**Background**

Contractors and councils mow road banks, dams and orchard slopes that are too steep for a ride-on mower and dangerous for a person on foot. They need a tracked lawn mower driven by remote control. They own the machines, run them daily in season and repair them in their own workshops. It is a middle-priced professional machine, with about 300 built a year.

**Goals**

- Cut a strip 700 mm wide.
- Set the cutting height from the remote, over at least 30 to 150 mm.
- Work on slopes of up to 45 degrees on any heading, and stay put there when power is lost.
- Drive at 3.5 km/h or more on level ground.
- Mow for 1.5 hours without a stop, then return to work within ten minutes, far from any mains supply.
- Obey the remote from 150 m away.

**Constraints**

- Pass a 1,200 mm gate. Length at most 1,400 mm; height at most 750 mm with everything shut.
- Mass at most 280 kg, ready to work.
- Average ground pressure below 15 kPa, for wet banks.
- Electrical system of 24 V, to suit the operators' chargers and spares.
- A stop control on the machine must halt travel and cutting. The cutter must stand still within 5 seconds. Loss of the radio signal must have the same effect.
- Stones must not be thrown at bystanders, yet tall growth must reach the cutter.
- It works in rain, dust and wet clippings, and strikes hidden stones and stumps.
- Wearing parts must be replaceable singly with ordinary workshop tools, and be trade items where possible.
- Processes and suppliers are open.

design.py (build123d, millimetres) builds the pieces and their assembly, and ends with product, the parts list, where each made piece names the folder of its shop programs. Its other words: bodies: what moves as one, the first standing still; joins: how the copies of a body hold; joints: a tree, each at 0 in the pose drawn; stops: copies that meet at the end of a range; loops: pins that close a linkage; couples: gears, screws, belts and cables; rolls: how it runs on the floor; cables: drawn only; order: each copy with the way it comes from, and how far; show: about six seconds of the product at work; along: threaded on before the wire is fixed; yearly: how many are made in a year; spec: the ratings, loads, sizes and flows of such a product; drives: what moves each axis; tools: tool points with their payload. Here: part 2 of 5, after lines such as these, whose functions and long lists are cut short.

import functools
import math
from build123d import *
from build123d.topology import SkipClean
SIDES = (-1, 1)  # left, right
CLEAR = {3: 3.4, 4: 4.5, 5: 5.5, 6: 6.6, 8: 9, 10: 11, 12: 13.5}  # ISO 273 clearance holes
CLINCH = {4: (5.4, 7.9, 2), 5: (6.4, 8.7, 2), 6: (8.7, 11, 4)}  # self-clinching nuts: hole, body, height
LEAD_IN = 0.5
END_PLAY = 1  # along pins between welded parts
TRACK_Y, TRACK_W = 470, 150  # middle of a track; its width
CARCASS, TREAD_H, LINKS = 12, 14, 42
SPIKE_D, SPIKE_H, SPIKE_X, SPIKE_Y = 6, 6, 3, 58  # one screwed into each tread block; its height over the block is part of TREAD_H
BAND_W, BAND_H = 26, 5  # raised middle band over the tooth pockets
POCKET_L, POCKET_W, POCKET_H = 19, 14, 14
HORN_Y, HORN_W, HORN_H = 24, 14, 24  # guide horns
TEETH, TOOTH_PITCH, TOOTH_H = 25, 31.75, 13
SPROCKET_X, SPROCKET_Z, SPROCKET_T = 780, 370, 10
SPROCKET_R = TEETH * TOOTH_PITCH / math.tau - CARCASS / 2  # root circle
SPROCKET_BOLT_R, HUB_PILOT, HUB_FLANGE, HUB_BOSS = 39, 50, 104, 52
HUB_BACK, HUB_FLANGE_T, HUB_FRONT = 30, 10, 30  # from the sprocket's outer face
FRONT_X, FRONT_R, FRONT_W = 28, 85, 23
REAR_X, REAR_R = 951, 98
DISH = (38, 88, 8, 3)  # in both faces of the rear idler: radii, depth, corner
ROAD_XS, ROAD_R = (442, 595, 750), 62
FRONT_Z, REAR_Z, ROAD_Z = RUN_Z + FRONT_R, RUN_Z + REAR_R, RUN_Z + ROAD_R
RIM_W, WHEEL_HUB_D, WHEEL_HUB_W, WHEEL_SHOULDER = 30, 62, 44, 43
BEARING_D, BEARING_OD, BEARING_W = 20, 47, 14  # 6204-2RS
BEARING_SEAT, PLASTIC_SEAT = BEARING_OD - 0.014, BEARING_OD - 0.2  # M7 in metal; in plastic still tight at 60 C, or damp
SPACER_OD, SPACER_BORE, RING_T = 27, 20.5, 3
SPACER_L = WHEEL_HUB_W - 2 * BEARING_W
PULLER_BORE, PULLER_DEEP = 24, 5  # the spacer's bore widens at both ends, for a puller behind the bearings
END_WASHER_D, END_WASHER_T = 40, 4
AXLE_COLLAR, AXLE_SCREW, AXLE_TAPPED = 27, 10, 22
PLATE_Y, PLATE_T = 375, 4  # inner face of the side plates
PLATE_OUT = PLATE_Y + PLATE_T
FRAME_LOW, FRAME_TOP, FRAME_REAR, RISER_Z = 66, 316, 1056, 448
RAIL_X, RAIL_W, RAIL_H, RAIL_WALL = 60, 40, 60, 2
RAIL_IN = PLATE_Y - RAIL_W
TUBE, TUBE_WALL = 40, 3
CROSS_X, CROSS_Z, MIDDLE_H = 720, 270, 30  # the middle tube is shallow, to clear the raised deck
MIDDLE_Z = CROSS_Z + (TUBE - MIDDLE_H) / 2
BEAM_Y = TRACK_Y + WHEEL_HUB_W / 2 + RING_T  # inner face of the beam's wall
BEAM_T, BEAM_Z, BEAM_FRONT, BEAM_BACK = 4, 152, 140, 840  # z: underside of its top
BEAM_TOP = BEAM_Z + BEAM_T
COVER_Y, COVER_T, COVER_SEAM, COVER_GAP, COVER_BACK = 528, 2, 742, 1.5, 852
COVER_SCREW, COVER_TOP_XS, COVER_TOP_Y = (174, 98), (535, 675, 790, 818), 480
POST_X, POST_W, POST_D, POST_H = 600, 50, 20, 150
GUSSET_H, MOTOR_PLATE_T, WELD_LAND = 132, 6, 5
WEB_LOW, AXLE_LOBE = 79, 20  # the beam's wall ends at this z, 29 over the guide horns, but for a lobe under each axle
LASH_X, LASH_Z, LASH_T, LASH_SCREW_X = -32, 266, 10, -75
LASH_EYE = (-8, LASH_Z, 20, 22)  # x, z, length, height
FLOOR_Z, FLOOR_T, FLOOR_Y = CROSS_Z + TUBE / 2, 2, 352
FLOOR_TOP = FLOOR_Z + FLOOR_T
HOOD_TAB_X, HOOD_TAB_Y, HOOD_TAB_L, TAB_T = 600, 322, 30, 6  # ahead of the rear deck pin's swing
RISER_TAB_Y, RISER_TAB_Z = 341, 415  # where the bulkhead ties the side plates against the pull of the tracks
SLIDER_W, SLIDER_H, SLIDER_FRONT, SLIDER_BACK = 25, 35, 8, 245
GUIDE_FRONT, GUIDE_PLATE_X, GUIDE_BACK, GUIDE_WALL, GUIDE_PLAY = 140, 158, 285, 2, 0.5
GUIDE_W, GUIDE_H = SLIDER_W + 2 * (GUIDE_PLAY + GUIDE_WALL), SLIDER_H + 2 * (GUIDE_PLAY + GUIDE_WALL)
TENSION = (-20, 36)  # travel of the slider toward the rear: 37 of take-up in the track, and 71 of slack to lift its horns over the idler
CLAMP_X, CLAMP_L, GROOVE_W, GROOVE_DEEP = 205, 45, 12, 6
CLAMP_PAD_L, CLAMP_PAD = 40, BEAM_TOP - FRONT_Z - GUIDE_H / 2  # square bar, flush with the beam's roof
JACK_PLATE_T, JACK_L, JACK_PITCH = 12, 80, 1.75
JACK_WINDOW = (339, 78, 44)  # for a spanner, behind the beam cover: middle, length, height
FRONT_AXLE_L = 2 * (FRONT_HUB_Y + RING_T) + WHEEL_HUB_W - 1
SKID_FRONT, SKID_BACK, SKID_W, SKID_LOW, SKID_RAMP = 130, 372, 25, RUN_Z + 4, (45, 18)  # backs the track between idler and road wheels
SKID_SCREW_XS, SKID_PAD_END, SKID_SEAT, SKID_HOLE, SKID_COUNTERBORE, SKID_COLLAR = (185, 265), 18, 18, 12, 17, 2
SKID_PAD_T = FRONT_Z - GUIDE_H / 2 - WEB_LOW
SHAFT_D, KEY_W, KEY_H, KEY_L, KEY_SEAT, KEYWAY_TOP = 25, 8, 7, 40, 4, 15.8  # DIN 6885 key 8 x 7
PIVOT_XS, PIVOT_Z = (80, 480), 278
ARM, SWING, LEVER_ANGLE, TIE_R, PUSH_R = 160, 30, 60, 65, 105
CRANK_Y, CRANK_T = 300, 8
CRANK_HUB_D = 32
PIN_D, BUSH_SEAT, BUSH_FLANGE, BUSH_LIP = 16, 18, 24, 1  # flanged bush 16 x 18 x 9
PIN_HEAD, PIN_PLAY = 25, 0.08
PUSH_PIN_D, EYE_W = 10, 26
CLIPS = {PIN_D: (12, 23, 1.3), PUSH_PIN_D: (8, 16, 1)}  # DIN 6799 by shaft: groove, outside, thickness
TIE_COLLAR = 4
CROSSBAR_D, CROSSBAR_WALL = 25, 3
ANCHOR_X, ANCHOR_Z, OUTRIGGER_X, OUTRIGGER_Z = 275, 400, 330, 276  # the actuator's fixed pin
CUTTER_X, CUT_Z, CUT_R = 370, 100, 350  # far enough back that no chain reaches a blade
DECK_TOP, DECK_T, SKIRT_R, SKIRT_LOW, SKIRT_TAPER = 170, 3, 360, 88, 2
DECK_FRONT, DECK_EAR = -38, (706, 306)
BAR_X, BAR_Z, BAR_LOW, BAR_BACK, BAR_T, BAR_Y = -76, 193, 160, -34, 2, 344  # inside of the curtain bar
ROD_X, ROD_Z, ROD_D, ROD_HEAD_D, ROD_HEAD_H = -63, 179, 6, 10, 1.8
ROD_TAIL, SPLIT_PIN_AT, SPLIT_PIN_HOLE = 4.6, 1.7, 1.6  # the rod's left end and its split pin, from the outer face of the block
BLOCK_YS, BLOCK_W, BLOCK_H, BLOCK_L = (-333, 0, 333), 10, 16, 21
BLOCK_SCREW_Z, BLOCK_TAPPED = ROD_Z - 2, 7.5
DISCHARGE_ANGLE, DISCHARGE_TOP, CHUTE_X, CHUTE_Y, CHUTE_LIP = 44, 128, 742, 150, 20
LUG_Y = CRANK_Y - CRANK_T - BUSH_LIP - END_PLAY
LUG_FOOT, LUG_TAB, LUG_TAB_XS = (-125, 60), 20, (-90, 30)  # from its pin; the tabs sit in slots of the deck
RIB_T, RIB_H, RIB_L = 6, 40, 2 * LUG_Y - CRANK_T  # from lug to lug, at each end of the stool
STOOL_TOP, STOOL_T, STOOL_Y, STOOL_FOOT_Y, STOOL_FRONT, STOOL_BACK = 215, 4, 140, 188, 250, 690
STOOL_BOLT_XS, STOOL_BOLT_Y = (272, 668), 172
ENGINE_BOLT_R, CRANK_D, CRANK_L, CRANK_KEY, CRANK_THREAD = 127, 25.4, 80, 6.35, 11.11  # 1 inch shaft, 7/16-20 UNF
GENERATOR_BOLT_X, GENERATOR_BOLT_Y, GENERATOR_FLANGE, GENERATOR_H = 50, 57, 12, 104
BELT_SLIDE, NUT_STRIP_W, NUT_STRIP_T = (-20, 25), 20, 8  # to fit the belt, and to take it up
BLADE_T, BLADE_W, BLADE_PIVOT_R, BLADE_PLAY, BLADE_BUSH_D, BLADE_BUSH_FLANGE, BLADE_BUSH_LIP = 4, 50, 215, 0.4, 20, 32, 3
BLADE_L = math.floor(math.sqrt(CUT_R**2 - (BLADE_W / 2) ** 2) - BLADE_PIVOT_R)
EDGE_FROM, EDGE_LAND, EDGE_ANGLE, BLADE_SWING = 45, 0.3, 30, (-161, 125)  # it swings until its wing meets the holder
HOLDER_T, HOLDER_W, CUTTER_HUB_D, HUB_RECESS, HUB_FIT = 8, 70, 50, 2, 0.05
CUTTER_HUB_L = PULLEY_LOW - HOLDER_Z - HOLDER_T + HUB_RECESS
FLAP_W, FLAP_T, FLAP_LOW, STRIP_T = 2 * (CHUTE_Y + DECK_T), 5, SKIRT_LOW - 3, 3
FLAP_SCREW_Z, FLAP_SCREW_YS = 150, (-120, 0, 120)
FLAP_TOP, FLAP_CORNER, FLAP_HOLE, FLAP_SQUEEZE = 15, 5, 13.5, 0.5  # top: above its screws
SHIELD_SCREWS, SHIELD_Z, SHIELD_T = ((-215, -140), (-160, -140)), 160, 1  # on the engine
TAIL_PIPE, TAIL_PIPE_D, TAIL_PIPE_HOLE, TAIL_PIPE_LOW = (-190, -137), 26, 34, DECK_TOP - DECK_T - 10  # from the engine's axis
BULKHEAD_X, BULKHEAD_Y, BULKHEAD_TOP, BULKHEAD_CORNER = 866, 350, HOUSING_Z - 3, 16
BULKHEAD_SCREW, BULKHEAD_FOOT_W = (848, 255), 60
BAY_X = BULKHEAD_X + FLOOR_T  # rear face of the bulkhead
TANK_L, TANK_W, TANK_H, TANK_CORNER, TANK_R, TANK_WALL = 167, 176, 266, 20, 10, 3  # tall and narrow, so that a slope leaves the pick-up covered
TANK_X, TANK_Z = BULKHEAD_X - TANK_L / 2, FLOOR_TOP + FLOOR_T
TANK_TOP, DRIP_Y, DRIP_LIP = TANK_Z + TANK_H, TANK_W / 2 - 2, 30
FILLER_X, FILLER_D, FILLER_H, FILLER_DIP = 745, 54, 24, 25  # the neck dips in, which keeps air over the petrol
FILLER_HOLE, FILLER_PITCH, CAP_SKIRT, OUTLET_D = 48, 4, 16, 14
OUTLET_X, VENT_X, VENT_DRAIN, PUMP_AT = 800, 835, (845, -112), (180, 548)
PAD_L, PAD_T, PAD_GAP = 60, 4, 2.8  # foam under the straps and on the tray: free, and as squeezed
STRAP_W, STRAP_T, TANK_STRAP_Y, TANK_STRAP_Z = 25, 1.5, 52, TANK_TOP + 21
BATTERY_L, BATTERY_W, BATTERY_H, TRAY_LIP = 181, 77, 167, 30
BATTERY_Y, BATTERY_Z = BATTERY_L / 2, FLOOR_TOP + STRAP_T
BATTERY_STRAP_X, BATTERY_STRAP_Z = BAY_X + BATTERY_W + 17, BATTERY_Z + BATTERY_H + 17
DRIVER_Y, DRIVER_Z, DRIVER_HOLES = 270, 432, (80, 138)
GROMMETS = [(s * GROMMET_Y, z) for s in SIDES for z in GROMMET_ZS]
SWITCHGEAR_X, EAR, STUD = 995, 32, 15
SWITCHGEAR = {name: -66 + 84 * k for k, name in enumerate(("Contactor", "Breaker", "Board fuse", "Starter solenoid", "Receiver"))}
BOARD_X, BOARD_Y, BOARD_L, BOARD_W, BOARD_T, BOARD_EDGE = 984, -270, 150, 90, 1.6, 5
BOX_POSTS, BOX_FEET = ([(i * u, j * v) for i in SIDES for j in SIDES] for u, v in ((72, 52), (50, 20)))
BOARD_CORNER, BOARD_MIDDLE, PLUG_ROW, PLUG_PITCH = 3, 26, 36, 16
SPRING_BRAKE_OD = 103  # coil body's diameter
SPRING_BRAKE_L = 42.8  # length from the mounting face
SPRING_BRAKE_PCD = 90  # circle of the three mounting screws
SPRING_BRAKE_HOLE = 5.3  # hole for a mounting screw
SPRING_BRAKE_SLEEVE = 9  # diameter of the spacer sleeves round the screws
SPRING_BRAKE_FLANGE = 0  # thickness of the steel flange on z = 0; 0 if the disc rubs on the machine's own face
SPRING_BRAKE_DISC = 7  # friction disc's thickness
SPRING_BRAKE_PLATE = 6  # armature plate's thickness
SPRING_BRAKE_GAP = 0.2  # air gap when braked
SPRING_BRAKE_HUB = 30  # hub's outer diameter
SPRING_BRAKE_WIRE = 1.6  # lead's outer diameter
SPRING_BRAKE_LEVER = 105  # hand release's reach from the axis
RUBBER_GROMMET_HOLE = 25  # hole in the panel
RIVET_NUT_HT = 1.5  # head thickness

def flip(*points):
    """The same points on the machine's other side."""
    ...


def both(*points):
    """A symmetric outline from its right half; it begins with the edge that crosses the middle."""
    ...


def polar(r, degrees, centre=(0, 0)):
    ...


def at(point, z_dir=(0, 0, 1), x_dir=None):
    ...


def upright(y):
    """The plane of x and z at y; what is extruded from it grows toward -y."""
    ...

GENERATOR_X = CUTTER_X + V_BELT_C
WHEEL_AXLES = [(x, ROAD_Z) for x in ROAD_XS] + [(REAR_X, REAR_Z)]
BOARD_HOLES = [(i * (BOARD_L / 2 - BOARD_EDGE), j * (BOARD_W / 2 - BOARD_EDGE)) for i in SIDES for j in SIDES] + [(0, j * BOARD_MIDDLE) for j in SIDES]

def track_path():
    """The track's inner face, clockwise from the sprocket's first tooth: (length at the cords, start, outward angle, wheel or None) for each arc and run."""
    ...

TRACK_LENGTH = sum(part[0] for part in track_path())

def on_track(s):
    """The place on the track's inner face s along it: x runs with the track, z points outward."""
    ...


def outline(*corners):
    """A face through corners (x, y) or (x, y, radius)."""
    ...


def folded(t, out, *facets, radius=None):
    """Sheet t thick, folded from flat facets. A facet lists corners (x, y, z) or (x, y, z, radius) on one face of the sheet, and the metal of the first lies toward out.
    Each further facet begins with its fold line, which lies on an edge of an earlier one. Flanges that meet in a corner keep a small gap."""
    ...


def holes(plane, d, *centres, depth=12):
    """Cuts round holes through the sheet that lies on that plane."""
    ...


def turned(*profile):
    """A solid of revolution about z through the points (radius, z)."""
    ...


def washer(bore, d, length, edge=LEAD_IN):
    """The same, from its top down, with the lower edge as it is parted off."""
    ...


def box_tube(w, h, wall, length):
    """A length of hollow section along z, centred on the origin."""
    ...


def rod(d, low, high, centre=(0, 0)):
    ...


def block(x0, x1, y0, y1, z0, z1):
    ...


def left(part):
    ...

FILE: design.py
@functools.cache
def make_right_beam():
    """Roof and outer wall over the road wheels; the side plate is its inner wall."""
    wall = lambda x, z, *r: (x, BEAM_Y, z, *r)
    lobes = [wall(x + reach * AXLE_LOBE, z, 20) for x in ROAD_XS[::-1] for reach, z in ((2.5, WEB_LOW), (1, ROAD_Z - AXLE_LOBE), (-1, ROAD_Z - AXLE_LOBE), (-2.5, WEB_LOW))]
    with BuildPart() as beam:
        add(folded(BEAM_T, (0, 0, 1), [(BEAM_FRONT, BEAM_Y, BEAM_Z), (BEAM_BACK, BEAM_Y, BEAM_Z), (BEAM_BACK, PLATE_OUT, BEAM_Z), (BEAM_FRONT, PLATE_OUT, BEAM_Z)],
                   [wall(BEAM_FRONT, BEAM_Z), wall(BEAM_BACK + 6, BEAM_Z), wall(BEAM_BACK + 6, BEAM_Z - 10), wall(REAR_X - 30, REAR_Z + 34, 30), wall(REAR_X + 36, REAR_Z + 34, 32), wall(REAR_X + 36, FRAME_LOW + 8, 36), wall(REAR_X - 40, FRAME_LOW, 20),
                    wall(REAR_X - 80, WEB_LOW, 20), *lobes, wall(BEAM_FRONT, WEB_LOW, 15)]))
        with BuildSketch(Plane.XY.offset(BEAM_Z)):
            with Locations((408, TRACK_Y + 4)):
                SlotOverall(78, 12)
            with Locations((CLAMP_X, TRACK_Y)):
                Rectangle(CLAMP_PAD_L + 0.4, CLAMP_PAD + 0.4)
        extrude(amount=BEAM_T, mode=Mode.SUBTRACT)
        with BuildSketch(upright(BEAM_Y)):  # a spanner's way to the jack
            with Locations((JACK_WINDOW[0], FRONT_Z)):
                RectangleRounded(*JACK_WINDOW[1:], 10)
        extrude(amount=-BEAM_T, mode=Mode.SUBTRACT)
        holes(upright(BEAM_Y), CLEAR[10], *WHEEL_AXLES)
        holes(upright(BEAM_Y), CLINCH[6][0], COVER_SCREW)
        holes(Plane.XY.offset(BEAM_Z), CLINCH[6][0], *[(x, COVER_TOP_Y) for x in COVER_TOP_XS])
    return beam.part


def make_left_beam():
    return left(make_right_beam())


def beam_cover(wall, top):
    """Folded from the corners of its wall (x, z) and of its top (x, y); both begin with the fold."""
    with BuildPart() as cover:
        add(folded(COVER_T, (0, 1, 0), [(x, COVER_Y, z, *r) for x, z, *r in wall], [(x, y, BEAM_TOP, *r) for x, y, *r in top]))
        holes(Plane.XY.offset(BEAM_TOP), CLEAR[6], *[(x, COVER_TOP_Y) for x in COVER_TOP_XS])
    return cover.part


@functools.cache
def make_right_beam_cover():
    end, inner = COVER_SEAM - COVER_GAP, COVER_TOP_Y - 12
    with BuildPart() as cover:
        add(beam_cover([(BEAM_FRONT, BEAM_TOP), (end, BEAM_TOP), (end, FRAME_LOW + 2), (BEAM_FRONT + 4, FRAME_LOW, 18)],
                       [(BEAM_FRONT, COVER_Y), (end, COVER_Y), (end, inner), (COVER_TOP_XS[0] - 50, inner, 8), (COVER_TOP_XS[0] - 80, BEAM_Y - 6, 8), (BEAM_FRONT, BEAM_Y - 6, 4)]))
        with BuildSketch(upright(COVER_Y)):
            with Locations((ROAD_XS[0] - 42, 101), (ROAD_XS[0], 101)):
                SlotOverall(28, 19, rotation=90)
        extrude(amount=-COVER_T, mode=Mode.SUBTRACT)
        holes(upright(COVER_Y), CLEAR[6], COVER_SCREW)
    return cover.part


def make_left_beam_cover():
    return left(make_right_beam_cover())


@functools.cache
def make_right_cover_end():
    inner = COVER_TOP_Y - 12
    return beam_cover([(COVER_SEAM, BEAM_TOP), (COVER_BACK, BEAM_TOP), (COVER_BACK + 4, FRAME_LOW + 3, 14), (COVER_SEAM, FRAME_LOW + 2)],
                      [(COVER_SEAM, COVER_Y), (COVER_BACK, COVER_Y), (COVER_BACK, BEAM_Y + 8), (BEAM_BACK - 12, inner, 8), (COVER_SEAM, inner)])


def make_left_cover_end():
    return left(make_right_cover_end())


COVER_SPACER = washer(CLEAR[6], 14, COVER_Y - BEAM_Y - BEAM_T)


def make_cover_spacer():
    return turned(*COVER_SPACER)


def make_post():
    return box_tube(POST_W, POST_D, RAIL_WALL, POST_H)


def make_gusset():
    """x outward from the side plate, y up from the beam."""
    with BuildPart() as gusset:
        with BuildSketch():
            add(outline((0, 0), (58, 0), (58, 24, 8), (14, 52, 50), (14, GUSSET_H, 8), (0, GUSSET_H)))
        extrude(amount=PLATE_T)
    return gusset.part


def make_lashing_plate():
    with BuildPart() as plate:
        with BuildSketch(Plane.XZ):
            with Locations((LASH_X, LASH_Z)):
                add(outline((-53, -14, 3), (53, -17, 3), (53, 21, 3), (-40, 17, 3), (-53, 12, 3)))
            with Locations(LASH_EYE[:2]):
                RectangleRounded(*LASH_EYE[2:], 3, mode=Mode.SUBTRACT)
        extrude(amount=LASH_T)
        holes(Plane.XZ, CLEAR[6], (LASH_SCREW_X, LASH_Z))
    return plate.part


def make_hood_tab():
    with BuildPart() as tab:
        Box(HOOD_TAB_L, 2 * (RAIL_IN - HOOD_TAB_Y), TAB_T, align=(Align.CENTER, Align.CENTER, Align.MAX))
        Hole(3)
    return tab.part


def make_riser_tab():
    """x outward to the side plate."""
    with BuildPart() as tab:
        extrude(outline((-13, -13, 5), (PLATE_Y - RISER_TAB_Y, -18), (PLATE_Y - RISER_TAB_Y, 18), (-13, 13, 5)), TAB_T)
        holes(Plane.XY, 6, (0, 0))
    return tab.part


FLOOR_NUTS = {6: [BULKHEAD_SCREW, *flip(BULKHEAD_SCREW)] + [(BATTERY_STRAP_X, s * BATTERY_Y) for s in SIDES],
              5: [(SWITCHGEAR_X, y + s * EAR) for y in SWITCHGEAR.values() for s in SIDES]}
BOX_SCREWS = [(BOARD_X - v, BOARD_Y + u) for u, v in BOX_FEET]


def make_floor():
    """Floor of the rear bay."""
    with BuildPart() as floor:
        with BuildSketch():
            add(outline(*both((CROSS_X, FLOOR_Y - 25, 5), (SPROCKET_X - 40, FLOOR_Y - 25, 5), (SPROCKET_X - 20, FLOOR_Y + 15, 5), (FRAME_REAR - 8, FLOOR_Y + 15, 5))))
        extrude(amount=FLOOR_T)
        for size, spots in FLOOR_NUTS.items():
            holes(Plane.XY, CLINCH[size][0], *spots)
        holes(Plane.XY, CLEAR[4], *BOX_SCREWS)
        holes(Plane.XY, RUBBER_GROMMET_HOLE, VENT_DRAIN)
    return floor.part


# ---------------------------------------------------------------- track tensioner


GUIDE_L, GUIDE_HOLE = GUIDE_BACK - GUIDE_FRONT, CLAMP_X - (GUIDE_FRONT + GUIDE_BACK) / 2


def make_guide():
    with BuildPart() as guide:
        add(box_tube(GUIDE_W, GUIDE_H, GUIDE_WALL, GUIDE_L))
        holes(upright(GUIDE_H / 2), CLEAR[10], (0, GUIDE_HOLE), depth=5)
    return guide.part


def beam_web():
    """What fills the beam's section; the origin is on the slider's axis, x points outward."""
    inner, outer, low, top = PLATE_OUT - TRACK_Y, BEAM_Y - TRACK_Y, WEB_LOW - FRONT_Z, BEAM_Z - FRONT_Z
    return outline((inner, low), (outer, low), (outer, top - 6), (outer - 6, top), (inner, top))


def make_guide_plate():
    with BuildPart() as plate:
        with BuildSketch():
            add(beam_web())
            RectangleRounded(GUIDE_W + 0.4, GUIDE_H + 0.4, 1, mode=Mode.SUBTRACT)
        extrude(amount=PLATE_T)
    return plate.part


def make_jack_plate():
    with BuildPart() as plate:
        extrude(beam_web(), JACK_PLATE_T)
        holes(Plane.XY, 12, (0, 0))
    return plate.part


def make_clamp_pad():
    with BuildPart() as pad:
        Box(CLAMP_PAD_L, CLAMP_PAD, CLAMP_PAD)
        Hole(5)
    return pad.part


SKID_PAD_ENDS = [x + s * SKID_PAD_END for x, s in zip(SKID_SCREW_XS, SIDES)]
SKID_OUTLINE = ((SKID_FRONT, WEB_LOW), (SKID_FRONT, SKID_LOW + SKID_RAMP[1], 5), (SKID_FRONT + SKID_RAMP[0], SKID_LOW, 60), (SKID_BACK - SKID_RAMP[0], SKID_LOW, 60), (SKID_BACK, SKID_LOW + SKID_RAMP[1], 5), (SKID_BACK, WEB_LOW))


def make_skid_pad():
    """Under the guide."""
    with BuildPart() as pad:
        add(block(*SKID_PAD_ENDS, -SKID_W / 2, SKID_W / 2, -SKID_PAD_T / 2, SKID_PAD_T / 2))
        holes(Plane.XY, 8, *[(x, 0) for x in SKID_SCREW_XS])
    return pad.part


def make_skid():
    """It stands between the guide horns, just clear of the track, and takes the load over a bump."""
    with BuildPart() as skid:
        extrude(Plane.XZ * outline(*SKID_OUTLINE), SKID_W / 2, both=True)
        with Locations(*[at((x, 0, SKID_LOW), (0, 0, -1)) for x in SKID_SCREW_XS]):
            CounterBoreHole(SKID_HOLE / 2, SKID_COUNTERBORE / 2, WEB_LOW - SKID_SEAT - SKID_LOW)
    return skid.part


SKID_SLEEVE = [(4.25, SKID_SEAT), (SKID_HOLE / 2 - 0.6, SKID_SEAT), (SKID_HOLE / 2 - 0.1, SKID_SEAT - LEAD_IN), (SKID_HOLE / 2 - 0.1, 0), (SKID_COUNTERBORE / 2 - 0.25, 0), (SKID_COUNTERBORE / 2 - 0.25, -SKID_COLLAR), (4.25, -SKID_COLLAR)]


def make_skid_sleeve():
    """Carries the screw's force past the plastic."""
    return turned(*SKID_SLEEVE)


GROOVE_ENDS = [CLAMP_X - FRONT_X - travel + way * (5 - GROOVE_W / 2) for travel, way in zip(TENSION, (1, -1))]


def make_slider():
    """The origin is on the front axle; the clamp screw's tip runs in the groove and stops it at both ends."""
    with BuildPart() as slider:
        add(block(SLIDER_FRONT - FRONT_X, SLIDER_BACK - FRONT_X, -SLIDER_W / 2, SLIDER_W / 2, -SLIDER_H / 2, SLIDER_H / 2))
        holes(Plane.XZ, BEARING_D, (0, 0), depth=SLIDER_W)
        with BuildSketch(Plane.XY.offset(SLIDER_H / 2)):
            with Locations((sum(GROOVE_ENDS) / 2, 0)):
                SlotCenterToCenter(GROOVE_ENDS[0] - GROOVE_ENDS[1], GROOVE_W)
        extrude(amount=-GROOVE_DEEP, mode=Mode.SUBTRACT)
    return slider.part


# ---------------------------------------------------------------- wheels and tracks

JOURNAL = BEARING_D / 2 - 0.005
FRONT_AXLE = [(JOURNAL - 1, 0), (JOURNAL, 1), (JOURNAL, (FRONT_AXLE_L - SLIDER_W) / 2), (JOURNAL + 0.025, (FRONT_AXLE_L - SLIDER_W) / 2 + 1), (JOURNAL + 0.025, (FRONT_AXLE_L + SLIDER_W) / 2 - 1), (JOURNAL, (FRONT_AXLE_L + SLIDER_W) / 2), (JOURNAL, FRONT_AXLE_L - 1), (JOURNAL - 1, FRONT_AXLE_L)]
AXLE_L, AXLE_SHOULDER = BEAM_Y - PLATE_OUT, TRACK_Y - WHEEL_HUB_W / 2 - PLATE_OUT
WHEEL_AXLE = [(AXLE_COLLAR / 2 - 1, 0), (AXLE_COLLAR / 2, 1), (AXLE_COLLAR / 2, AXLE_SHOULDER), (JOURNAL, AXLE_SHOULDER), (JOURNAL, AXLE_L - 1.2), (JOURNAL - 1, AXLE_L - 0.2)]


def axle(profile):
    """Tapped at both ends."""
    length = profile[-1][1]
    with BuildPart() as shaft:
        add(turned((0, 0), *profile, (0, length)))
        add([rod(AXLE_SCREW, 0, AXLE_TAPPED), rod(AXLE_SCREW, length - AXLE_TAPPED, length)], mode=Mode.SUBTRACT)
    return shaft.part


def make_front_axle():
    """Pressed into the slider."""
    return axle(FRONT_AXLE)


def make_wheel_axle():
    return axle(WHEEL_AXLE)


BEARING_SPACER = washer(PULLER_BORE, SPACER_OD, SPACER_L) + [(PULLER_BORE / 2, PULLER_DEEP), (SPACER_BORE / 2, PULLER_DEEP), (SPACER_BORE / 2, SPACER_L - PULLER_DEEP), (PULLER_BORE / 2, SPACER_L - PULLER_DEEP)]
AXLE_RING, END_WASHER = washer(SPACER_BORE, SPACER_OD, RING_T), washer(11.5, END_WASHER_D, END_WASHER_T, 1)


def make_bearing_spacer():
    return turned(*BEARING_SPACER)


def make_axle_ring():
    return turned(*AXLE_RING)


def make_end_washer():
    return turned(*END_WASHER)


WHEEL_BORE, PLASTIC_BORE = ([(d / 2 + LEAD_IN, WHEEL_HUB_W / 2), (d / 2, WHEEL_HUB_W / 2 - LEAD_IN), (d / 2, SPACER_L / 2), (WHEEL_SHOULDER / 2, SPACER_L / 2)] for d in (BEARING_SEAT, PLASTIC_SEAT))


def wheel_face(radius):
    """One face of a turned wheel, from the hub outward."""
    hub, face, rim = WHEEL_HUB_D / 2, WHEEL_HUB_W / 2, RIM_W / 2
    return [(hub - 1, face), (hub, face - 1), (hub, rim + 2), (hub + 2, rim), (radius - 2, rim), (radius, rim - 2)]


def wheel(radius, bore):
    half = bore[::-1] + wheel_face(radius)
    return turned(*half, *[(r, -z) for r, z in half[::-1]])


def make_rear_idler():
    inner, outer, deep, corner = DISH
    with BuildPart() as idler:
        add(wheel(REAR_R, WHEEL_BORE))
        add([turned((inner, s * RIM_W), (inner, s * (RIM_W / 2 - deep), corner), (outer, s * (RIM_W / 2 - deep), corner), (outer, s * RIM_W)) for s in SIDES], mode=Mode.SUBTRACT)
    return idler.part


def make_road_wheel():
    return wheel(ROAD_R, PLASTIC_BORE)


FRONT_PARTING, FRONT_WALL, FRONT_DISC, SPOKES = 8, 4, 53, 6  # parting: middle of the rim and of the spokes, from the hub's middle
FRONT_CORE, FRONT_DRAFT = 22.9, math.tan(math.radians(1))  # radius of the cores where they meet
FRONT_FILLET, FRONT_RIB_ROOT = FRONT_WALL / 2, FRONT_WALL / 4  # inside corners behind the disc


def make_front_idler():
    """Moulded wheel with a domed disc, a thin rim on spokes, and ribs behind the disc; +z is its outer face."""
    hub, face, mid, rim, web = FRONT_CORE + FRONT_WALL, WHEEL_HUB_W / 2, FRONT_PARTING, FRONT_W / 2, FRONT_WALL / 2
    lean, disc, inside = rim * FRONT_DRAFT, FRONT_DISC, FRONT_R - FRONT_WALL
    seat = [(FRONT_CORE + FRONT_DRAFT * SPACER_L / 2, SPACER_L / 2), *PLASTIC_BORE[2::-1]]
    with BuildPart() as idler:
        add(turned((FRONT_CORE, 0), *seat, (hub, face), (disc - 0.3, face - 5, 2), (disc, mid + web, 1.5), (inside, mid + web, 1.5), (inside + lean, mid + rim), (FRONT_R - lean, mid + rim), (FRONT_R, mid),
                   (FRONT_R - lean, mid - rim), (inside + lean, mid - rim), (inside, mid - web, 1.5), (disc - FRONT_WALL, mid - web),
                   (disc - FRONT_WALL - 0.3, face - 8.3, FRONT_FILLET), (hub + 0.2, face - 4.2, FRONT_FILLET), (hub - 0.4, -face), *[(r, -z) for r, z in seat[::-1]]))
        with BuildSketch():  # lugs between the bearings
            with PolarLocations(WHEEL_SHOULDER / 2, SPOKES, 180 / SPOKES):
                Rectangle(3, 2.6, align=(Align.MIN, Align.CENTER))
        extrude(amount=SPACER_L / 2, taper=1, both=True)
        with BuildSketch(Plane.XY.offset(mid)) as windows:
            Circle(inside - 6)
            Circle(disc + 2, mode=Mode.SUBTRACT)
            with PolarLocations(disc + 12, SPOKES):
                Rectangle(40, 10, mode=Mode.SUBTRACT)
            fillet(windows.vertices(), 4)
        extrude(amount=web, both=True, mode=Mode.SUBTRACT)
        rib = lambda z, half, reach: Wire.make_polygon([(hub - 1, -half, z), (reach, -half, z), (reach, half, z), (hub - 1, half, z)])
        with PolarLocations(0, SPOKES):
            add(Solid.make_loft([rib(-14, 1, hub + 1), rib(mid - web, 1.3, disc - 2), rib(face - 6, 1.45, disc - 2), rib(face - 3, 1.5, hub + 1)], ruled=True))
        fillet([root for root in idler.edges(Select.NEW) if abs((root @ 0).Z - (root @ 1).Z) > 0.1], FRONT_RIB_ROOT)
    return idler.part


def make_sprocket():
    """Its outer face is on z = 0; a tooth and the hub's keyway lie toward +x."""
    tooth = [(SPROCKET_R - 2, -8.3), (SPROCKET_R + TOOTH_H, -3, 2), (SPROCKET_R + TOOTH_H, 3, 2), (SPROCKET_R - 2, 8.3)]
    with BuildPart() as sprocket:
        with BuildSketch():
            Circle(SPROCKET_R)
            with PolarLocations(0, TEETH):
                add(outline(*tooth))
            for k in range(4):
                SlotArc(Edge.make_three_point_arc(*[polar(78, 65 + 90 * k + a) for a in (-14, 0, 14)]), 40, mode=Mode.SUBTRACT)
            Circle(HUB_PILOT / 2 + 0.15, mode=Mode.SUBTRACT)
            with PolarLocations(SPROCKET_BOLT_R, 4, 45):
                Circle(CLEAR[8] / 2, mode=Mode.SUBTRACT)
        extrude(amount=-SPROCKET_T)
    return sprocket.part


SPROCKET_HUB = [(HUB_PILOT / 2 - 1, -HUB_BACK), (HUB_PILOT / 2, 1 - HUB_BACK), (HUB_PILOT / 2, 0), (HUB_FLANGE / 2 - LEAD_IN, 0), (HUB_FLANGE / 2, LEAD_IN), (HUB_FLANGE / 2, HUB_FLANGE_T - 2), (HUB_FLANGE / 2 - 2, HUB_FLANGE_T),
                (HUB_BOSS / 2 + 2, HUB_FLANGE_T), (HUB_BOSS / 2, HUB_FLANGE_T + 2), (HUB_BOSS / 2, HUB_FRONT - 2), (HUB_BOSS / 2 - 2, HUB_FRONT)]


def keyed_hub(profile, bore, key, top):
    low, high = profile[0][1], profile[-1][1]
    with BuildPart() as hub:
        add(turned((bore / 2, low + LEAD_IN), (bore / 2 + LEAD_IN, low), *profile, (bore / 2 + LEAD_IN, high), (bore / 2, high - LEAD_IN)))
        add(block(0, top, -key / 2, key / 2, low, high), mode=Mode.SUBTRACT)
    return hub.part


def make_sprocket_hub():
    with BuildPart() as hub:
        add(keyed_hub(SPROCKET_HUB, SHAFT_D, KEY_W, KEYWAY_TOP))
        holes(Plane.XY, CLEAR[8], *[polar(SPROCKET_BOLT_R, 45 + 90 * k) for k in range(4)])
    return hub.part


def make_track():
    """Rubber track as it lies round its wheels, about y = 0. The teeth drive on steel bars between the pockets, which are drawn as one with the rubber, as are the spikes."""
    def loop(grow):
        edges = []
        for length, start, angle, wheel in track_path():
            if wheel:
                turn = math.degrees(length / (wheel[2] + CARCASS / 2))
                edges.append(Edge.make_three_point_arc(*[polar(wheel[2] + grow, angle - turn * f, wheel) for f in (0, 0.5, 1)]))
            else:
                edges.append(Edge.make_line(a := polar(grow, angle, start), polar(length, angle - 90, a)))
        return Plane.XZ * Face(Wire(edges))

    def tread(side):
        top, edge = CARCASS + TREAD_H - SPIKE_H, TRACK_W / 2 - 0.2
        plan = lambda z, d: Wire.make_polygon([(x, side * y, z) for x, y in ((-20 + d, 6 + d), (12 - d, 6 + d), (20 - d, 36), (20 - d, edge - 1.4 * d), (-14 + d, edge - 1.4 * d), (-14 + d, 40))])
        saddle = Plane.YZ.offset(-25) * outline((side * 24, top + 1), (side * 38, top - 4), (side * 54, top + 1))
        return Solid.make_loft([plan(CARCASS - 3, 0), plan(top, 6)], ruled=True) - Solid.extrude(saddle, (50, 0, 0))

    horn = lambda side: Solid.extrude(upright(side * HORN_Y - HORN_W / 2) * outline((-15, 3), (-6, -HORN_H), (6, -HORN_H), (15, 3)), (0, HORN_W, 0))
    high = CARCASS + TREAD_H - SPIKE_H
    spike = turned((0, CARCASS - 2), (SPIKE_D / 2, CARCASS - 2), (SPIKE_D / 2, high + 2), (1, high + SPIKE_H), (0, high + SPIKE_H))
    pitch = TRACK_LENGTH / LINKS
    with BuildPart() as track:
        extrude(loop(CARCASS), TRACK_W / 2, both=True)
        extrude(loop(CARCASS + BAND_H), BAND_W / 2, both=True)
        extrude(loop(0), TRACK_W, both=True, mode=Mode.SUBTRACT)
        with Locations(*[on_track(pitch * (k + 0.25)) for k in range(LINKS)]):
            add([tread(1), Pos(12, 0, 0) * tread(-1), horn(1), horn(-1), Pos(SPIKE_X, SPIKE_Y, 0) * spike, Pos(SPIKE_X + 12, -SPIKE_Y, 0) * spike])
        with Locations(*[on_track(pitch * k / 2) for k in range(2 * LINKS)]):
            Box(POCKET_L, POCKET_W, 2 * POCKET_H, mode=Mode.SUBTRACT)
    return track.part


# ---------------------------------------------------------------- lift


def link(a, b, ra, rb):
    """The outline round two eyes."""
    angle, lean = math.degrees(math.atan2(b[1] - a[1], b[0] - a[0])), math.degrees(math.acos((ra - rb) / math.dist(a, b)))
    ends = [Edge.make_three_point_arc(*[polar(r, angle + turn, c) for turn in turns]) for c, r, turns in ((b, rb, (-lean, 0, lean)), (a, ra, (lean, 180, -lean)))]
    return Face(Wire([ends[0], Edge.make_line(ends[0] @ 1, ends[1] @ 0), ends[1], Edge.make_line(ends[1] @ 1, ends[0] @ 0)]))

def crank(reach):
    """Bell crank: the arm lies along +x, the lever reaches so far."""
    with BuildPart() as plate:
        with BuildSketch(Plane.XZ):
            add([link((0, 0), (ARM, 0), 22, 17), link((0, 0), polar(TIE_R, LEVER_ANGLE), 22, 17)])
            if reach > TIE_R:
                add(link(polar(TIE_R, LEVER_ANGLE), polar(reach, LEVER_ANGLE), 17, 12))
            with Locations((ARM, 0)):
                Circle(BUSH_SEAT / 2, mode=Mode.SUBTRACT)
            with Locations(polar(TIE_R, LEVER_ANGLE)):
                Circle(PIN_D / 2, mode=Mode.SUBTRACT)
            if reach > TIE_R:
                with Locations(polar(reach, LEVER_ANGLE)):
                    Circle(PUSH_PIN_D / 2, mode=Mode.SUBTRACT)
            Circle(HUB_SPIGOT / 2 + 0.15, mode=Mode.SUBTRACT)
        extrude(amount=CRANK_T / 2, both=True)
    return plate.part


HUB_SPIGOT, HUB_LOW = 28, CRANK_Y - CRANK_T / 2
HUB_L = RAIL_IN - BUSH_LIP - END_PLAY - HUB_LOW
CRANK_HUB = [(HUB_SPIGOT / 2 - LEAD_IN, 0), (HUB_SPIGOT / 2, LEAD_IN), (HUB_SPIGOT / 2, CRANK_T), (CRANK_HUB_D / 2, CRANK_T), (CRANK_HUB_D / 2, HUB_L - 1), (CRANK_HUB_D / 2 - 1, HUB_L)]
TIE_Y = CRANK_Y + CRANK_T + TIE_COLLAR + BUSH_LIP


def make_front_crank():
    return crank(TIE_R)


def make_rear_crank():
    return crank(PUSH_R)


def make_crank_hub():
    return turned((BUSH_SEAT / 2, 0), *CRANK_HUB, (BUSH_SEAT / 2, HUB_L))


def make_crossbar():
    with BuildPart() as bar:
        with BuildSketch():
            Circle(CROSSBAR_D / 2)
            Circle(CROSSBAR_D / 2 - CROSSBAR_WALL, mode=Mode.SUBTRACT)
        extrude(amount=HUB_LOW, both=True)
    return bar.part


def make_tie_rod():
    span = PIVOT_XS[1] - PIVOT_XS[0]
    with BuildPart() as tie:
        with BuildSketch(Plane.XZ):
            Rectangle(span, 18, align=(Align.MIN, Align.CENTER))
            with Locations((0, 0), (span, 0)):
                Circle(16)
                Circle(BUSH_SEAT / 2, mode=Mode.SUBTRACT)
        extrude(amount=CRANK_T / 2, both=True)
    return tie.part


def clip_end(d, grip):
    """A pin's shank from z = 0 to -grip, the groove for its E-clip and its tip."""
    groove, _, width = CLIPS[d]
    r, low = (d - PIN_PLAY) / 2, -grip - width - 0.2
    return [(0, low - 3), (r - 1, low - 3), (r, low - 2), (r, low), (groove / 2, low), (groove / 2, -grip), (r, -grip), (r, 0)]


def headed(d, grip, head, high=3):
    return clip_end(d, grip) + [(head / 2, 0), (head / 2, high - LEAD_IN), (head / 2 - LEAD_IN, high), (0, high)]


PIVOT_GRIP, DECK_GRIP, TIE_GRIP, PUSH_GRIP = PLATE_Y - HUB_LOW + BUSH_LIP + END_PLAY, 2 * CRANK_T + BUSH_LIP + 2 * END_PLAY, CRANK_T + BUSH_LIP + END_PLAY, EYE_W + 0.2
PIVOT_PIN, DECK_PIN, PUSH_ROD_PIN = headed(PIN_D, PIVOT_GRIP, PIN_HEAD), headed(PIN_D, DECK_GRIP, PIN_HEAD), headed(PUSH_PIN_D, PUSH_GRIP, 16)
TIE_STUD = clip_end(PIN_D, TIE_GRIP) + [(PIN_HEAD / 2, 0), (PIN_HEAD / 2, TIE_COLLAR), (PIN_D / 2 + 0.025, TIE_COLLAR), (PIN_D / 2 + 0.025, TIE_COLLAR + CRANK_T - 1), (PIN_D / 2 - 0.5, TIE_COLLAR + CRANK_T - 0.2), (0, TIE_COLLAR + CRANK_T - 0.2)]


def make_pivot_pin():
    return turned(*PIVOT_PIN)


def make_deck_pin():
    return turned(*DECK_PIN)


def make_actuator_pin():
    return turned(*PUSH_ROD_PIN)


def make_tie_stud():
    return turned(*TIE_STUD)


OUTRIGGER_L = RAIL_IN - CRANK_Y - CRANK_T / 2


def make_outrigger():
    return box_tube(TUBE, TUBE, TUBE_WALL, OUTRIGGER_L)


def make_anchor():
    """Post for the actuator's fixed eye; it leans over the front deck lug, which passes ahead of its foot."""
    low = OUTRIGGER_Z - TUBE / 2
    with BuildPart() as anchor:
        with BuildSketch(Plane.XZ):
            add(outline((OUTRIGGER_X - 27, low, 4), (OUTRIGGER_X + 27, low, 4), (OUTRIGGER_X + 27, low + 50, 15), (ANCHOR_X + 11, ANCHOR_Z - 45, 30), (ANCHOR_X + 11, ANCHOR_Z + 11, 10), (ANCHOR_X - 11, ANCHOR_Z + 11, 10), (ANCHOR_X - 11, ANCHOR_Z - 45, 30)))
            with Locations((ANCHOR_X, ANCHOR_Z)):
                Circle(PUSH_PIN_D / 2, mode=Mode.SUBTRACT)
        extrude(amount=CRANK_T / 2, both=True)
    return anchor.part


# ---------------------------------------------------------------- deck and cutter


def skirt_y(x, radius):
    """Half the width of the skirt's straight front part."""
    return radius / math.cos(math.radians(SKIRT_TAPER)) - (CUTTER_X - x) * math.tan(math.radians(SKIRT_TAPER))


def make_deck_top():
    rim = SKIRT_R + DECK_T + 1
    with BuildPart() as top:
        with BuildSketch():
            add(outline(*both((DECK_FRONT, skirt_y(DECK_FRONT, SKIRT_R) - 0.3), (DECK_FRONT + 16, skirt_y(DECK_FRONT + 16, SKIRT_R) - 0.3), (DECK_FRONT + 16, skirt_y(DECK_FRONT + 16, rim)), (CUTTER_X + 30, rim + 1, 100), (*DECK_EAR, 15), (CHUTE_X + DECK_T, CHUTE_Y + DECK_T))))
            with Locations(*[(x + ARM + tab, s * LUG_Y) for x in PIVOT_XS for tab in LUG_TAB_XS for s in SIDES]):
                Rectangle(LUG_TAB + 0.3, CRANK_T + 0.3, mode=Mode.SUBTRACT)
        extrude(amount=-DECK_T)
        holes(Plane.XY, CUTTER_HUB_D + 10, (CUTTER_X, 0))
        holes(Plane.XY, TAIL_PIPE_HOLE, (CUTTER_X + TAIL_PIPE[0], TAIL_PIPE[1]))
        holes(Plane.XY, CLEAR[8], *[(x, s * STOOL_BOLT_Y) for x in STOOL_BOLT_XS for s in SIDES])
    return top.part


def make_skirt():
    """Rolled round the cutter, open to the front, with a discharge at the rear."""
    def plan(radius):
        arc = [polar(radius, a, (CUTTER_X, 0)) for a in (-90 - SKIRT_TAPER, 0, 90 + SKIRT_TAPER)]
        return Face(Wire([Edge.make_three_point_arc(*arc), *Wire.make_polygon([arc[2], (BAR_X - 20, skirt_y(BAR_X - 20, radius)), (BAR_X - 20, -skirt_y(BAR_X - 20, radius)), arc[0]], close=False).edges()]))

    under, front = DECK_TOP - DECK_T, BAR_X - BAR_T
    lean = Plane((0, skirt_y(0, SKIRT_R), 0), (1, math.tan(math.radians(SKIRT_TAPER)), 0), (math.tan(math.radians(SKIRT_TAPER)), -1, 0))
    with BuildPart() as skirt:
        extrude(Pos(0, 0, SKIRT_LOW) * (plan(SKIRT_R + DECK_T) - plan(SKIRT_R)), under - SKIRT_LOW, dir=(0, 0, 1))
        add(block(BAR_X - 30, 0, -400, 400, 0, 400), mode=Mode.SUBTRACT)
        end = Solid.extrude(lean * outline((10, SKIRT_LOW), (10, under), (DECK_FRONT + 15, under), (DECK_FRONT + 15, DECK_TOP + 2), (BAR_BACK + BAR_T, BAR_Z + BAR_T), (front, BAR_Z + BAR_T, 3), (front, BAR_LOW - 15, 50), (BAR_BACK - 8, SKIRT_LOW, 8)), lean.z_dir * -DECK_T)
        add([end, left(end)])
        discharge = Pos(CUTTER_X, 0, 0) * Rot(90, -DISCHARGE_ANGLE / 2, 0) * outline((SKIRT_R - 5, 0), (SKIRT_R + 9, 0), (SKIRT_R + 9, DISCHARGE_TOP), (SKIRT_R - 5, DISCHARGE_TOP))
        revolve(discharge, Axis((CUTTER_X, 0, 0), (0, 0, 1)), DISCHARGE_ANGLE, mode=Mode.SUBTRACT)
    return skirt.part


def make_chute():
    """Boxes in the discharge and carries the flap, which so covers it at every cutting height.."""
    under, front = DECK_TOP - DECK_T, CUTTER_X + math.sqrt((SKIRT_R + DECK_T) ** 2 - CHUTE_Y**2)
    fold = [(CHUTE_X, CHUTE_Y, under), (CHUTE_X, CHUTE_Y, SKIRT_LOW)]
    cheek = [*fold, (front, CHUTE_Y, SKIRT_LOW), (front, CHUTE_Y, under)]
    with BuildPart() as chute:
        add(folded(DECK_T, (1, 0, 0), both(*fold), cheek, flip(*cheek)))
        with BuildSketch(Plane.YZ.offset(CHUTE_X)):
            with Locations((0, SKIRT_LOW)):
                RectangleRounded(2 * (CHUTE_Y - CHUTE_LIP), 2 * (DISCHARGE_TOP - SKIRT_LOW), 8)
            with Locations(*[(y, FLAP_SCREW_Z) for y in FLAP_SCREW_YS]):
                Circle(CLINCH[6][0] / 2)
        extrude(amount=DECK_T, mode=Mode.SUBTRACT)
    return chute.part


def make_deck_rib():
    with BuildPart() as rib:
        Box(RIB_T, RIB_L, RIB_H)
    return rib.part


def make_curtain_bar():
    with BuildPart() as bar:
        add(folded(BAR_T, (0, 0, 1), both((BAR_X, BAR_Y, BAR_Z), (BAR_BACK, BAR_Y, BAR_Z)), both((BAR_X, BAR_Y, BAR_Z), (BAR_X, BAR_Y, BAR_LOW)), both((BAR_BACK, BAR_Y, BAR_Z), (BAR_BACK, BAR_Y, DECK_TOP))))
        holes(Plane.YZ.offset(BAR_X), CLEAR[4], *[(y, BLOCK_SCREW_Z) for y in BLOCK_YS])
    return bar.part


def make_rod_block():
    """Carries the curtain rod."""
    with BuildPart() as piece:
        add(block(0, BLOCK_L, -BLOCK_W / 2, BLOCK_W / 2, -BLOCK_H / 2, BLOCK_H / 2))
        holes(Plane.XZ, ROD_D + 0.2, (ROD_X - BAR_X, ROD_Z - BLOCK_SCREW_Z))
        holes(Plane.YZ, 4, (0, 0), depth=BLOCK_TAPPED)
    return piece.part


ROD_GRIP = BLOCK_YS[-1] + BLOCK_W / 2


def make_curtain_rod():
    """Riveted over the right block; a split pin closes the left end, where the chains come off."""
    with BuildPart() as piece:
        add([rod(ROD_D, -ROD_GRIP - ROD_TAIL, ROD_GRIP), rod(ROD_HEAD_D, ROD_GRIP, ROD_GRIP + ROD_HEAD_H)])
        holes(Plane.XZ, SPLIT_PIN_HOLE, (0, -ROD_GRIP - SPLIT_PIN_AT))
    return piece.part


def make_split_pin():
    """Its eye is drawn as a plain head, its legs before they are spread."""
    return turned((0, -2.8), (1.4, -2.8), (1.4, -0.2), (0.7, -0.2), (0.7, 12), (0, 12))


def make_deck_lug():
    """The origin is on its pin.."""
    low = DECK_TOP - PIVOT_Z
    with BuildPart() as lug:
        with BuildSketch(Plane.XZ):
            add(outline((LUG_FOOT[0], low), (LUG_FOOT[1], low), (LUG_FOOT[1], low + RIB_H + 2, 2), (22, low + RIB_H + 8, 15), (16, 16, 14), (-16, 16, 14), (-34, low + 26, 30), (LUG_FOOT[0], low + 7)))
            with Locations(*[(x, low) for x in LUG_TAB_XS]):
                Rectangle(LUG_TAB, 2 * DECK_T - 1)
            Circle(PIN_D / 2, mode=Mode.SUBTRACT)
        extrude(amount=CRANK_T / 2, both=True)
    return lug.part


ENGINE_BOLTS = [polar(ENGINE_BOLT_R, 45 + 90 * k) for k in range(4)]
GENERATOR_BOLTS = [(i * GENERATOR_BOLT_X, j * GENERATOR_BOLT_Y) for i in SIDES for j in SIDES]


def make_stool():
    """Hat section that carries engine and generator over the belt.."""
    run = lambda y, z, *r: [(STOOL_FRONT, y, z, *r), (STOOL_BACK, y, z, *r)]
    under = STOOL_TOP - STOOL_T
    leg, foot = run(STOOL_Y, under) + run(STOOL_Y, DECK_TOP)[::-1], run(STOOL_Y, DECK_TOP) + run(STOOL_FOOT_Y, DECK_TOP, 8)[::-1]
    with BuildPart() as stool:
        add(folded(STOOL_T, (0, 0, 1), both(*run(STOOL_Y, under)), leg, flip(*leg), foot, flip(*foot)))
        with BuildSketch(Plane.XY.offset(under)):
            with Locations((CUTTER_X, 0)):
                Circle(40.5)
                with Locations(*ENGINE_BOLTS):
                    Circle(CLEAR[10] / 2)
            with Locations((GENERATOR_X + sum(BELT_SLIDE) / 2, 0)):
                SlotCenterToCenter(slide := BELT_SLIDE[1] - BELT_SLIDE[0], 90)
                with Locations(*GENERATOR_BOLTS):
                    SlotCenterToCenter(slide, CLEAR[8])
        extrude(amount=STOOL_T, mode=Mode.SUBTRACT)
        holes(Plane.XY.offset(DECK_TOP), CLEAR[8], *[(x, s * STOOL_BOLT_Y) for x in STOOL_BOLT_XS for s in SIDES])
    return stool.part


def make_nut_strip():
    """Slides under the stool with the generator, whose bolts are so worked from above alone.."""
    with BuildPart() as strip:
        Box(2 * GENERATOR_BOLT_X + NUT_STRIP_W, NUT_STRIP_W, NUT_STRIP_T)
        with GridLocations(2 * GENERATOR_BOLT_X, 0, 2, 1):
            Hole(4)
    return strip.part


def make_heat_shield():
    """Over the silencer, in the engine's coordinates.."""
    top = [(-245, -196, SHIELD_Z), (-130, -196, SHIELD_Z), (-130, -105, SHIELD_Z, 8), (-245, -105, SHIELD_Z, 8)]
    with BuildPart() as shield:
        add(folded(SHIELD_T, (0, 0, 1), top, [*top[:2], (-130, -196, 50, 8), (-245, -196, 50, 8)], radius=1.5))
        holes(Plane.XY.offset(SHIELD_Z), CLEAR[6], *SHIELD_SCREWS)
    return shield.part


CUTTER_HUB = [(CUTTER_HUB_D / 2 - LEAD_IN, 0), (CUTTER_HUB_D / 2, LEAD_IN), (CUTTER_HUB_D / 2, CUTTER_HUB_L - 1), (CUTTER_HUB_D / 2 - 1, CUTTER_HUB_L)]
CRANK_KEYWAY = 15.7  # 1/4 inch square key, from the axis
BLADE_BUSH = [(6.1, 0), (BLADE_BUSH_FLANGE / 2 - LEAD_IN, 0), (BLADE_BUSH_FLANGE / 2, LEAD_IN), (BLADE_BUSH_FLANGE / 2, BLADE_BUSH_LIP), (BLADE_BUSH_D / 2 - 0.15, BLADE_BUSH_LIP),
              (BLADE_BUSH_D / 2 - 0.15, BLADE_BUSH_LIP + BLADE_T + BLADE_PLAY), (6.1, BLADE_BUSH_LIP + BLADE_T + BLADE_PLAY)]


def make_cutter_hub():
    return keyed_hub(CUTTER_HUB, CRANK_D, CRANK_KEY, CRANK_KEYWAY)


def holder_blank():
    with BuildPart() as holder:
        with BuildSketch():
            SlotCenterToCenter(2 * BLADE_PIVOT_R, HOLDER_W)
            Circle(11.5 / 2, mode=Mode.SUBTRACT)
            with GridLocations(2 * BLADE_PIVOT_R, 0, 2, 1):
                Circle(6, mode=Mode.SUBTRACT)
        extrude(amount=HOLDER_T)
    return holder.part


def make_blade_holder():
    """A milled recess centres the hub and sets it square."""
    with BuildPart() as holder:
        add(holder_blank())
        with Locations((0, 0, HOLDER_T)):
            Hole((CUTTER_HUB_D + HUB_FIT) / 2, HUB_RECESS)
    return holder.part


def blade_blank():
    """The blade before its edge is ground: it leads with -y and trails a lift wing."""
    half, wing = BLADE_W / 2, polar(26, 25)
    with BuildPart() as blade:
        add(folded(BLADE_T, (0, 0, 1), [(-half, -half, 0, 20), (BLADE_L, -half, 0), (BLADE_L, half - 10, 0), (EDGE_FROM + 10, half - 10, 0), (half, half, 0), (-half, half, 0, 20)],
                   [(EDGE_FROM + 14, half - 10, 0), (BLADE_L - 1, half - 10, 0), (BLADE_L - 3, half - 10 + wing[0], wing[1], 4), (EDGE_FROM + 24, half - 10 + wing[0], wing[1], 8)], radius=3 * BLADE_T))
        holes(Plane.XY, BLADE_BUSH_D, (0, 0))
    return blade.part


def make_blade():
    run = (BLADE_T - EDGE_LAND) / math.tan(math.radians(EDGE_ANGLE))
    with BuildPart() as blade:
        add(blade_blank())
        with BuildSketch(Plane.YZ.offset(EDGE_FROM)):
            add(outline((-BLADE_W / 2, EDGE_LAND), (-BLADE_W / 2 + run, BLADE_T), (-BLADE_W / 2, BLADE_T)))
        extrude(amount=BLADE_L, mode=Mode.SUBTRACT)
    return blade.part


def make_blade_bush():
    return turned(*BLADE_BUSH)


def flap_sheet(low, t, hole):
    with BuildPart() as sheet:
        with BuildSketch():
            add(outline(*both((low - FLAP_SCREW_Z, FLAP_W / 2, FLAP_CORNER), (FLAP_TOP, FLAP_W / 2, FLAP_CORNER))))
        extrude(amount=t)
        holes(Plane.XY, hole, *[(0, y) for y in FLAP_SCREW_YS])
    return sheet.part


def make_flap():
    return flap_sheet(FLAP_LOW, FLAP_T, FLAP_HOLE)


def make_flap_strip():
    return flap_sheet(FLAP_SCREW_Z - FLAP_TOP, STRIP_T, CLEAR[6])


FLAP_SPACER = washer(CLEAR[6], 12, FLAP_T - FLAP_SQUEEZE)


def make_flap_spacer():
    """Carries the screw's force past the rubber.."""
    return turned(*FLAP_SPACER)


# ---------------------------------------------------------------- rear bay

TANK_STRAP_X = CROSS_X - TUBE / 2 - RIVET_NUT_HT
DRIVER_SCREWS = [(s * DRIVER_Y + i * DRIVER_HOLES[0] / 2, DRIVER_Z + j * DRIVER_HOLES[1] / 2) for s in SIDES for i in SIDES for j in SIDES]
WALL_NUTS = {5: DRIVER_SCREWS, 6: [(s * BATTERY_Y, BATTERY_STRAP_Z) for s in SIDES]}  # on the bulkhead's front face
BACK_NUTS = {5: [(PUMP_AT[0], PUMP_AT[1] + s * EAR) for s in SIDES], 6: [(s * TANK_STRAP_Y, TANK_STRAP_Z) for s in SIDES]}  # on its rear face


def make_bulkhead():
    """Wall between petrol and electrics, from floor to roof, with two feet and a lipped tray under the tank that drains forward to the ground."""
    wall = lambda y, z: (BULKHEAD_X, y, z)
    flat = lambda x, y, *r: (x, y, TANK_Z, *r)
    front, toe, (inner, outer) = CROSS_X - TUBE / 2, BULKHEAD_SCREW[0] - 12, (BULKHEAD_SCREW[1] + s * BULKHEAD_FOOT_W / 2 for s in SIDES)
    foot = [flat(BULKHEAD_X, inner), flat(BULKHEAD_X, outer), flat(toe, outer, 5), flat(toe, inner, 5)]
    lip = [flat(BULKHEAD_X - 6, DRIP_Y), flat(front, DRIP_Y), (front, DRIP_Y, TANK_Z + DRIP_LIP, 8), (BULKHEAD_X - 6, DRIP_Y, TANK_Z + DRIP_LIP)]
    with BuildPart() as bulkhead:
        add(folded(FLOOR_T, (1, 0, 0), both(wall(BULKHEAD_Y, TANK_Z), wall(BULKHEAD_Y, BULKHEAD_TOP - BULKHEAD_CORNER), wall(BULKHEAD_Y - BULKHEAD_CORNER, BULKHEAD_TOP)),
                   foot, flip(*foot), both(flat(BULKHEAD_X, DRIP_Y), flat(front, DRIP_Y)), lip, flip(*lip)))
        for size, spots in [*WALL_NUTS.items(), *BACK_NUTS.items()]:
            holes(Plane.YZ.offset(BULKHEAD_X), CLINCH[size][0], *spots, depth=3)
        holes(Plane.YZ.offset(BULKHEAD_X), RUBBER_GROMMET_HOLE, *GROMMETS)
        holes(Plane.YZ.offset(BULKHEAD_X), CLEAR[6], *[(s * RISER_TAB_Y, RISER_TAB_Z) for s in SIDES])
        holes(Plane.XY.offset(FLOOR_TOP), CLEAR[6], BULKHEAD_SCREW, *flip(BULKHEAD_SCREW))
    return bulkhead.part


def strap(out, *points):
    """A strip folded through the points (x, z)."""
    return folded(STRAP_T, out, *[both((a[0], STRAP_W / 2, a[1]), (b[0], STRAP_W / 2, b[1])) for a, b in zip(points, points[1:])])


def make_tank_strap():
    top = TANK_TOP + PAD_GAP
    with BuildPart() as piece:
        add(strap((-1, 0, 0), (TANK_STRAP_X, MIDDLE_Z - 12), (TANK_STRAP_X, top), (BULKHEAD_X, top), (BULKHEAD_X, TANK_STRAP_Z + 12)))
        holes(Plane.YZ.offset(TANK_STRAP_X), CLEAR[6], (0, MIDDLE_Z))
        holes(Plane.YZ.offset(BULKHEAD_X), CLEAR[6], (0, TANK_STRAP_Z))
    return piece.part


def make_battery_strap():
    top, back = BATTERY_Z + BATTERY_H + PAD_GAP, BAY_X + BATTERY_W
    with BuildPart() as piece:
        add(strap((1, 0, 0), (BAY_X, BATTERY_STRAP_Z + 10), (BAY_X, top), (back, top), (back, FLOOR_TOP), (BATTERY_STRAP_X + 10, FLOOR_TOP)))
        holes(Plane.YZ.offset(BAY_X), CLEAR[6], (0, BATTERY_STRAP_Z))
        holes(Plane.XY.offset(FLOOR_TOP), CLEAR[6], (BATTERY_STRAP_X, 0))
    return piece.part


def make_battery_tray():
    rim = lambda z, *r: [(BAY_X + 2, BATTERY_L + PAD_GAP, z, *r), (BAY_X + BATTERY_W - 2, BATTERY_L + PAD_GAP, z, *r)]
    lip = rim(BATTERY_Z) + rim(BATTERY_Z + TRAY_LIP, 5)[::-1]
    return folded(STRAP_T, (0, 0, -1), both(*rim(BATTERY_Z)), lip, flip(*lip))


TANK_HOLES = [(FILLER_X - TANK_X, FILLER_HOLE), (OUTLET_X - TANK_X, OUTLET_D), (VENT_X - TANK_X, OUTLET_D)]  # x, diameter


def tank_body(wall):
    """The tank's outside, less a wall. It stands on z = 0; the mould parts at its middle height."""
    with BuildPart() as body:
        with BuildSketch(Plane.XY.offset(TANK_H / 2)):
            RectangleRounded(TANK_L - 2 * wall, TANK_W - 2 * wall, TANK_CORNER - wall)
        extrude(amount=TANK_H / 2 - wall, taper=1.5, both=True)
        fillet(body.edges().group_by(Axis.Z)[0] + body.edges().group_by(Axis.Z)[-1], TANK_R - wall)
    return body.part


def make_tank():
    """It holds six litres under the neck; all its openings are in the top."""
    with BuildPart() as tank:
        add(tank_body(0))
        add(tank_body(TANK_WALL), mode=Mode.SUBTRACT)
        for x, d in TANK_HOLES:
            holes(Plane.XY.offset(TANK_H), d, (x, 0), depth=5)
    return tank.part


def make_control_board():
    with BuildPart() as board:
        with BuildSketch():
            RectangleRounded(BOARD_L, BOARD_W, BOARD_CORNER)
            with Locations(*BOARD_HOLES):
                Circle(1.6, mode=Mode.SUBTRACT)
        extrude(amount=BOARD_T)
    return board.part




def spring_brake_helper(d, low, high):
    """Upright round bars where the three screws pass."""
    with BuildPart() as bars:
        with Locations(*[(SPRING_BRAKE_PCD / 2 * math.cos(math.radians(a)), SPRING_BRAKE_PCD / 2 * math.sin(math.radians(a)), (low + high) / 2) for a in (90, 210, 330)]):
            Cylinder(d / 2, high - low)
    return bars.part


def make_spring_brake_body():
    low = SPRING_BRAKE_FLANGE + SPRING_BRAKE_DISC + SPRING_BRAKE_PLATE + SPRING_BRAKE_GAP
    with BuildPart() as body:
        with Locations((0, 0, (low + SPRING_BRAKE_L) / 2)):
            Cylinder(SPRING_BRAKE_OD / 2, SPRING_BRAKE_L - low)
        chamfer(body.edges().group_by(Axis.Z)[-1], 0.01 * SPRING_BRAKE_OD)
        with Locations((0, 0, SPRING_BRAKE_L)):
            Cylinder(SPRING_BRAKE_PCD * 0.36, 1.6, mode=Mode.SUBTRACT)  # shallow recess on the back
        add(spring_brake_helper(SPRING_BRAKE_SLEEVE, 0, low + 1))
        if SPRING_BRAKE_FLANGE:
            with Locations((0, 0, SPRING_BRAKE_FLANGE / 2)):
                Cylinder(SPRING_BRAKE_OD / 2, SPRING_BRAKE_FLANGE)
        with Locations((0, 0, SPRING_BRAKE_L / 2)):
            Cylinder(SPRING_BRAKE_HUB / 2 + 0.5, SPRING_BRAKE_L, mode=Mode.SUBTRACT)
        add(spring_brake_helper(SPRING_BRAKE_HOLE, 0, SPRING_BRAKE_L), mode=Mode.SUBTRACT)
        with Locations((0, -SPRING_BRAKE_OD / 2, low + 0.3 * (SPRING_BRAKE_L - low))):
            Box(2 * SPRING_BRAKE_WIRE + 1, 6, SPRING_BRAKE_WIRE + 1, mode=Mode.SUBTRACT)  # where the leads come out
    return body.part


def make_spring_brake_lever():
    """Hand release: a yoke on two pins, its handle toward -x."""
    r, z = SPRING_BRAKE_OD / 2, SPRING_BRAKE_L - 10
    with BuildPart() as lever:
        add(turned((r + 1, z - 6), (r + 4, z - 6), (r + 4, z + 6), (r + 1, z + 6)))
        add(block(7, 2 * r, -2 * r, 2 * r, 0, 2 * z), mode=Mode.SUBTRACT)
        add([at((0, 0, z), (0, s, 0)) * rod(7, r, r + 2) for s in SIDES])
        add([at((0, 0, z), (-1, 0, 0)) * rod(d, low, SPRING_BRAKE_LEVER) for d, low in ((8, r + 2), (13, SPRING_BRAKE_LEVER - 25))])
    return lever.part
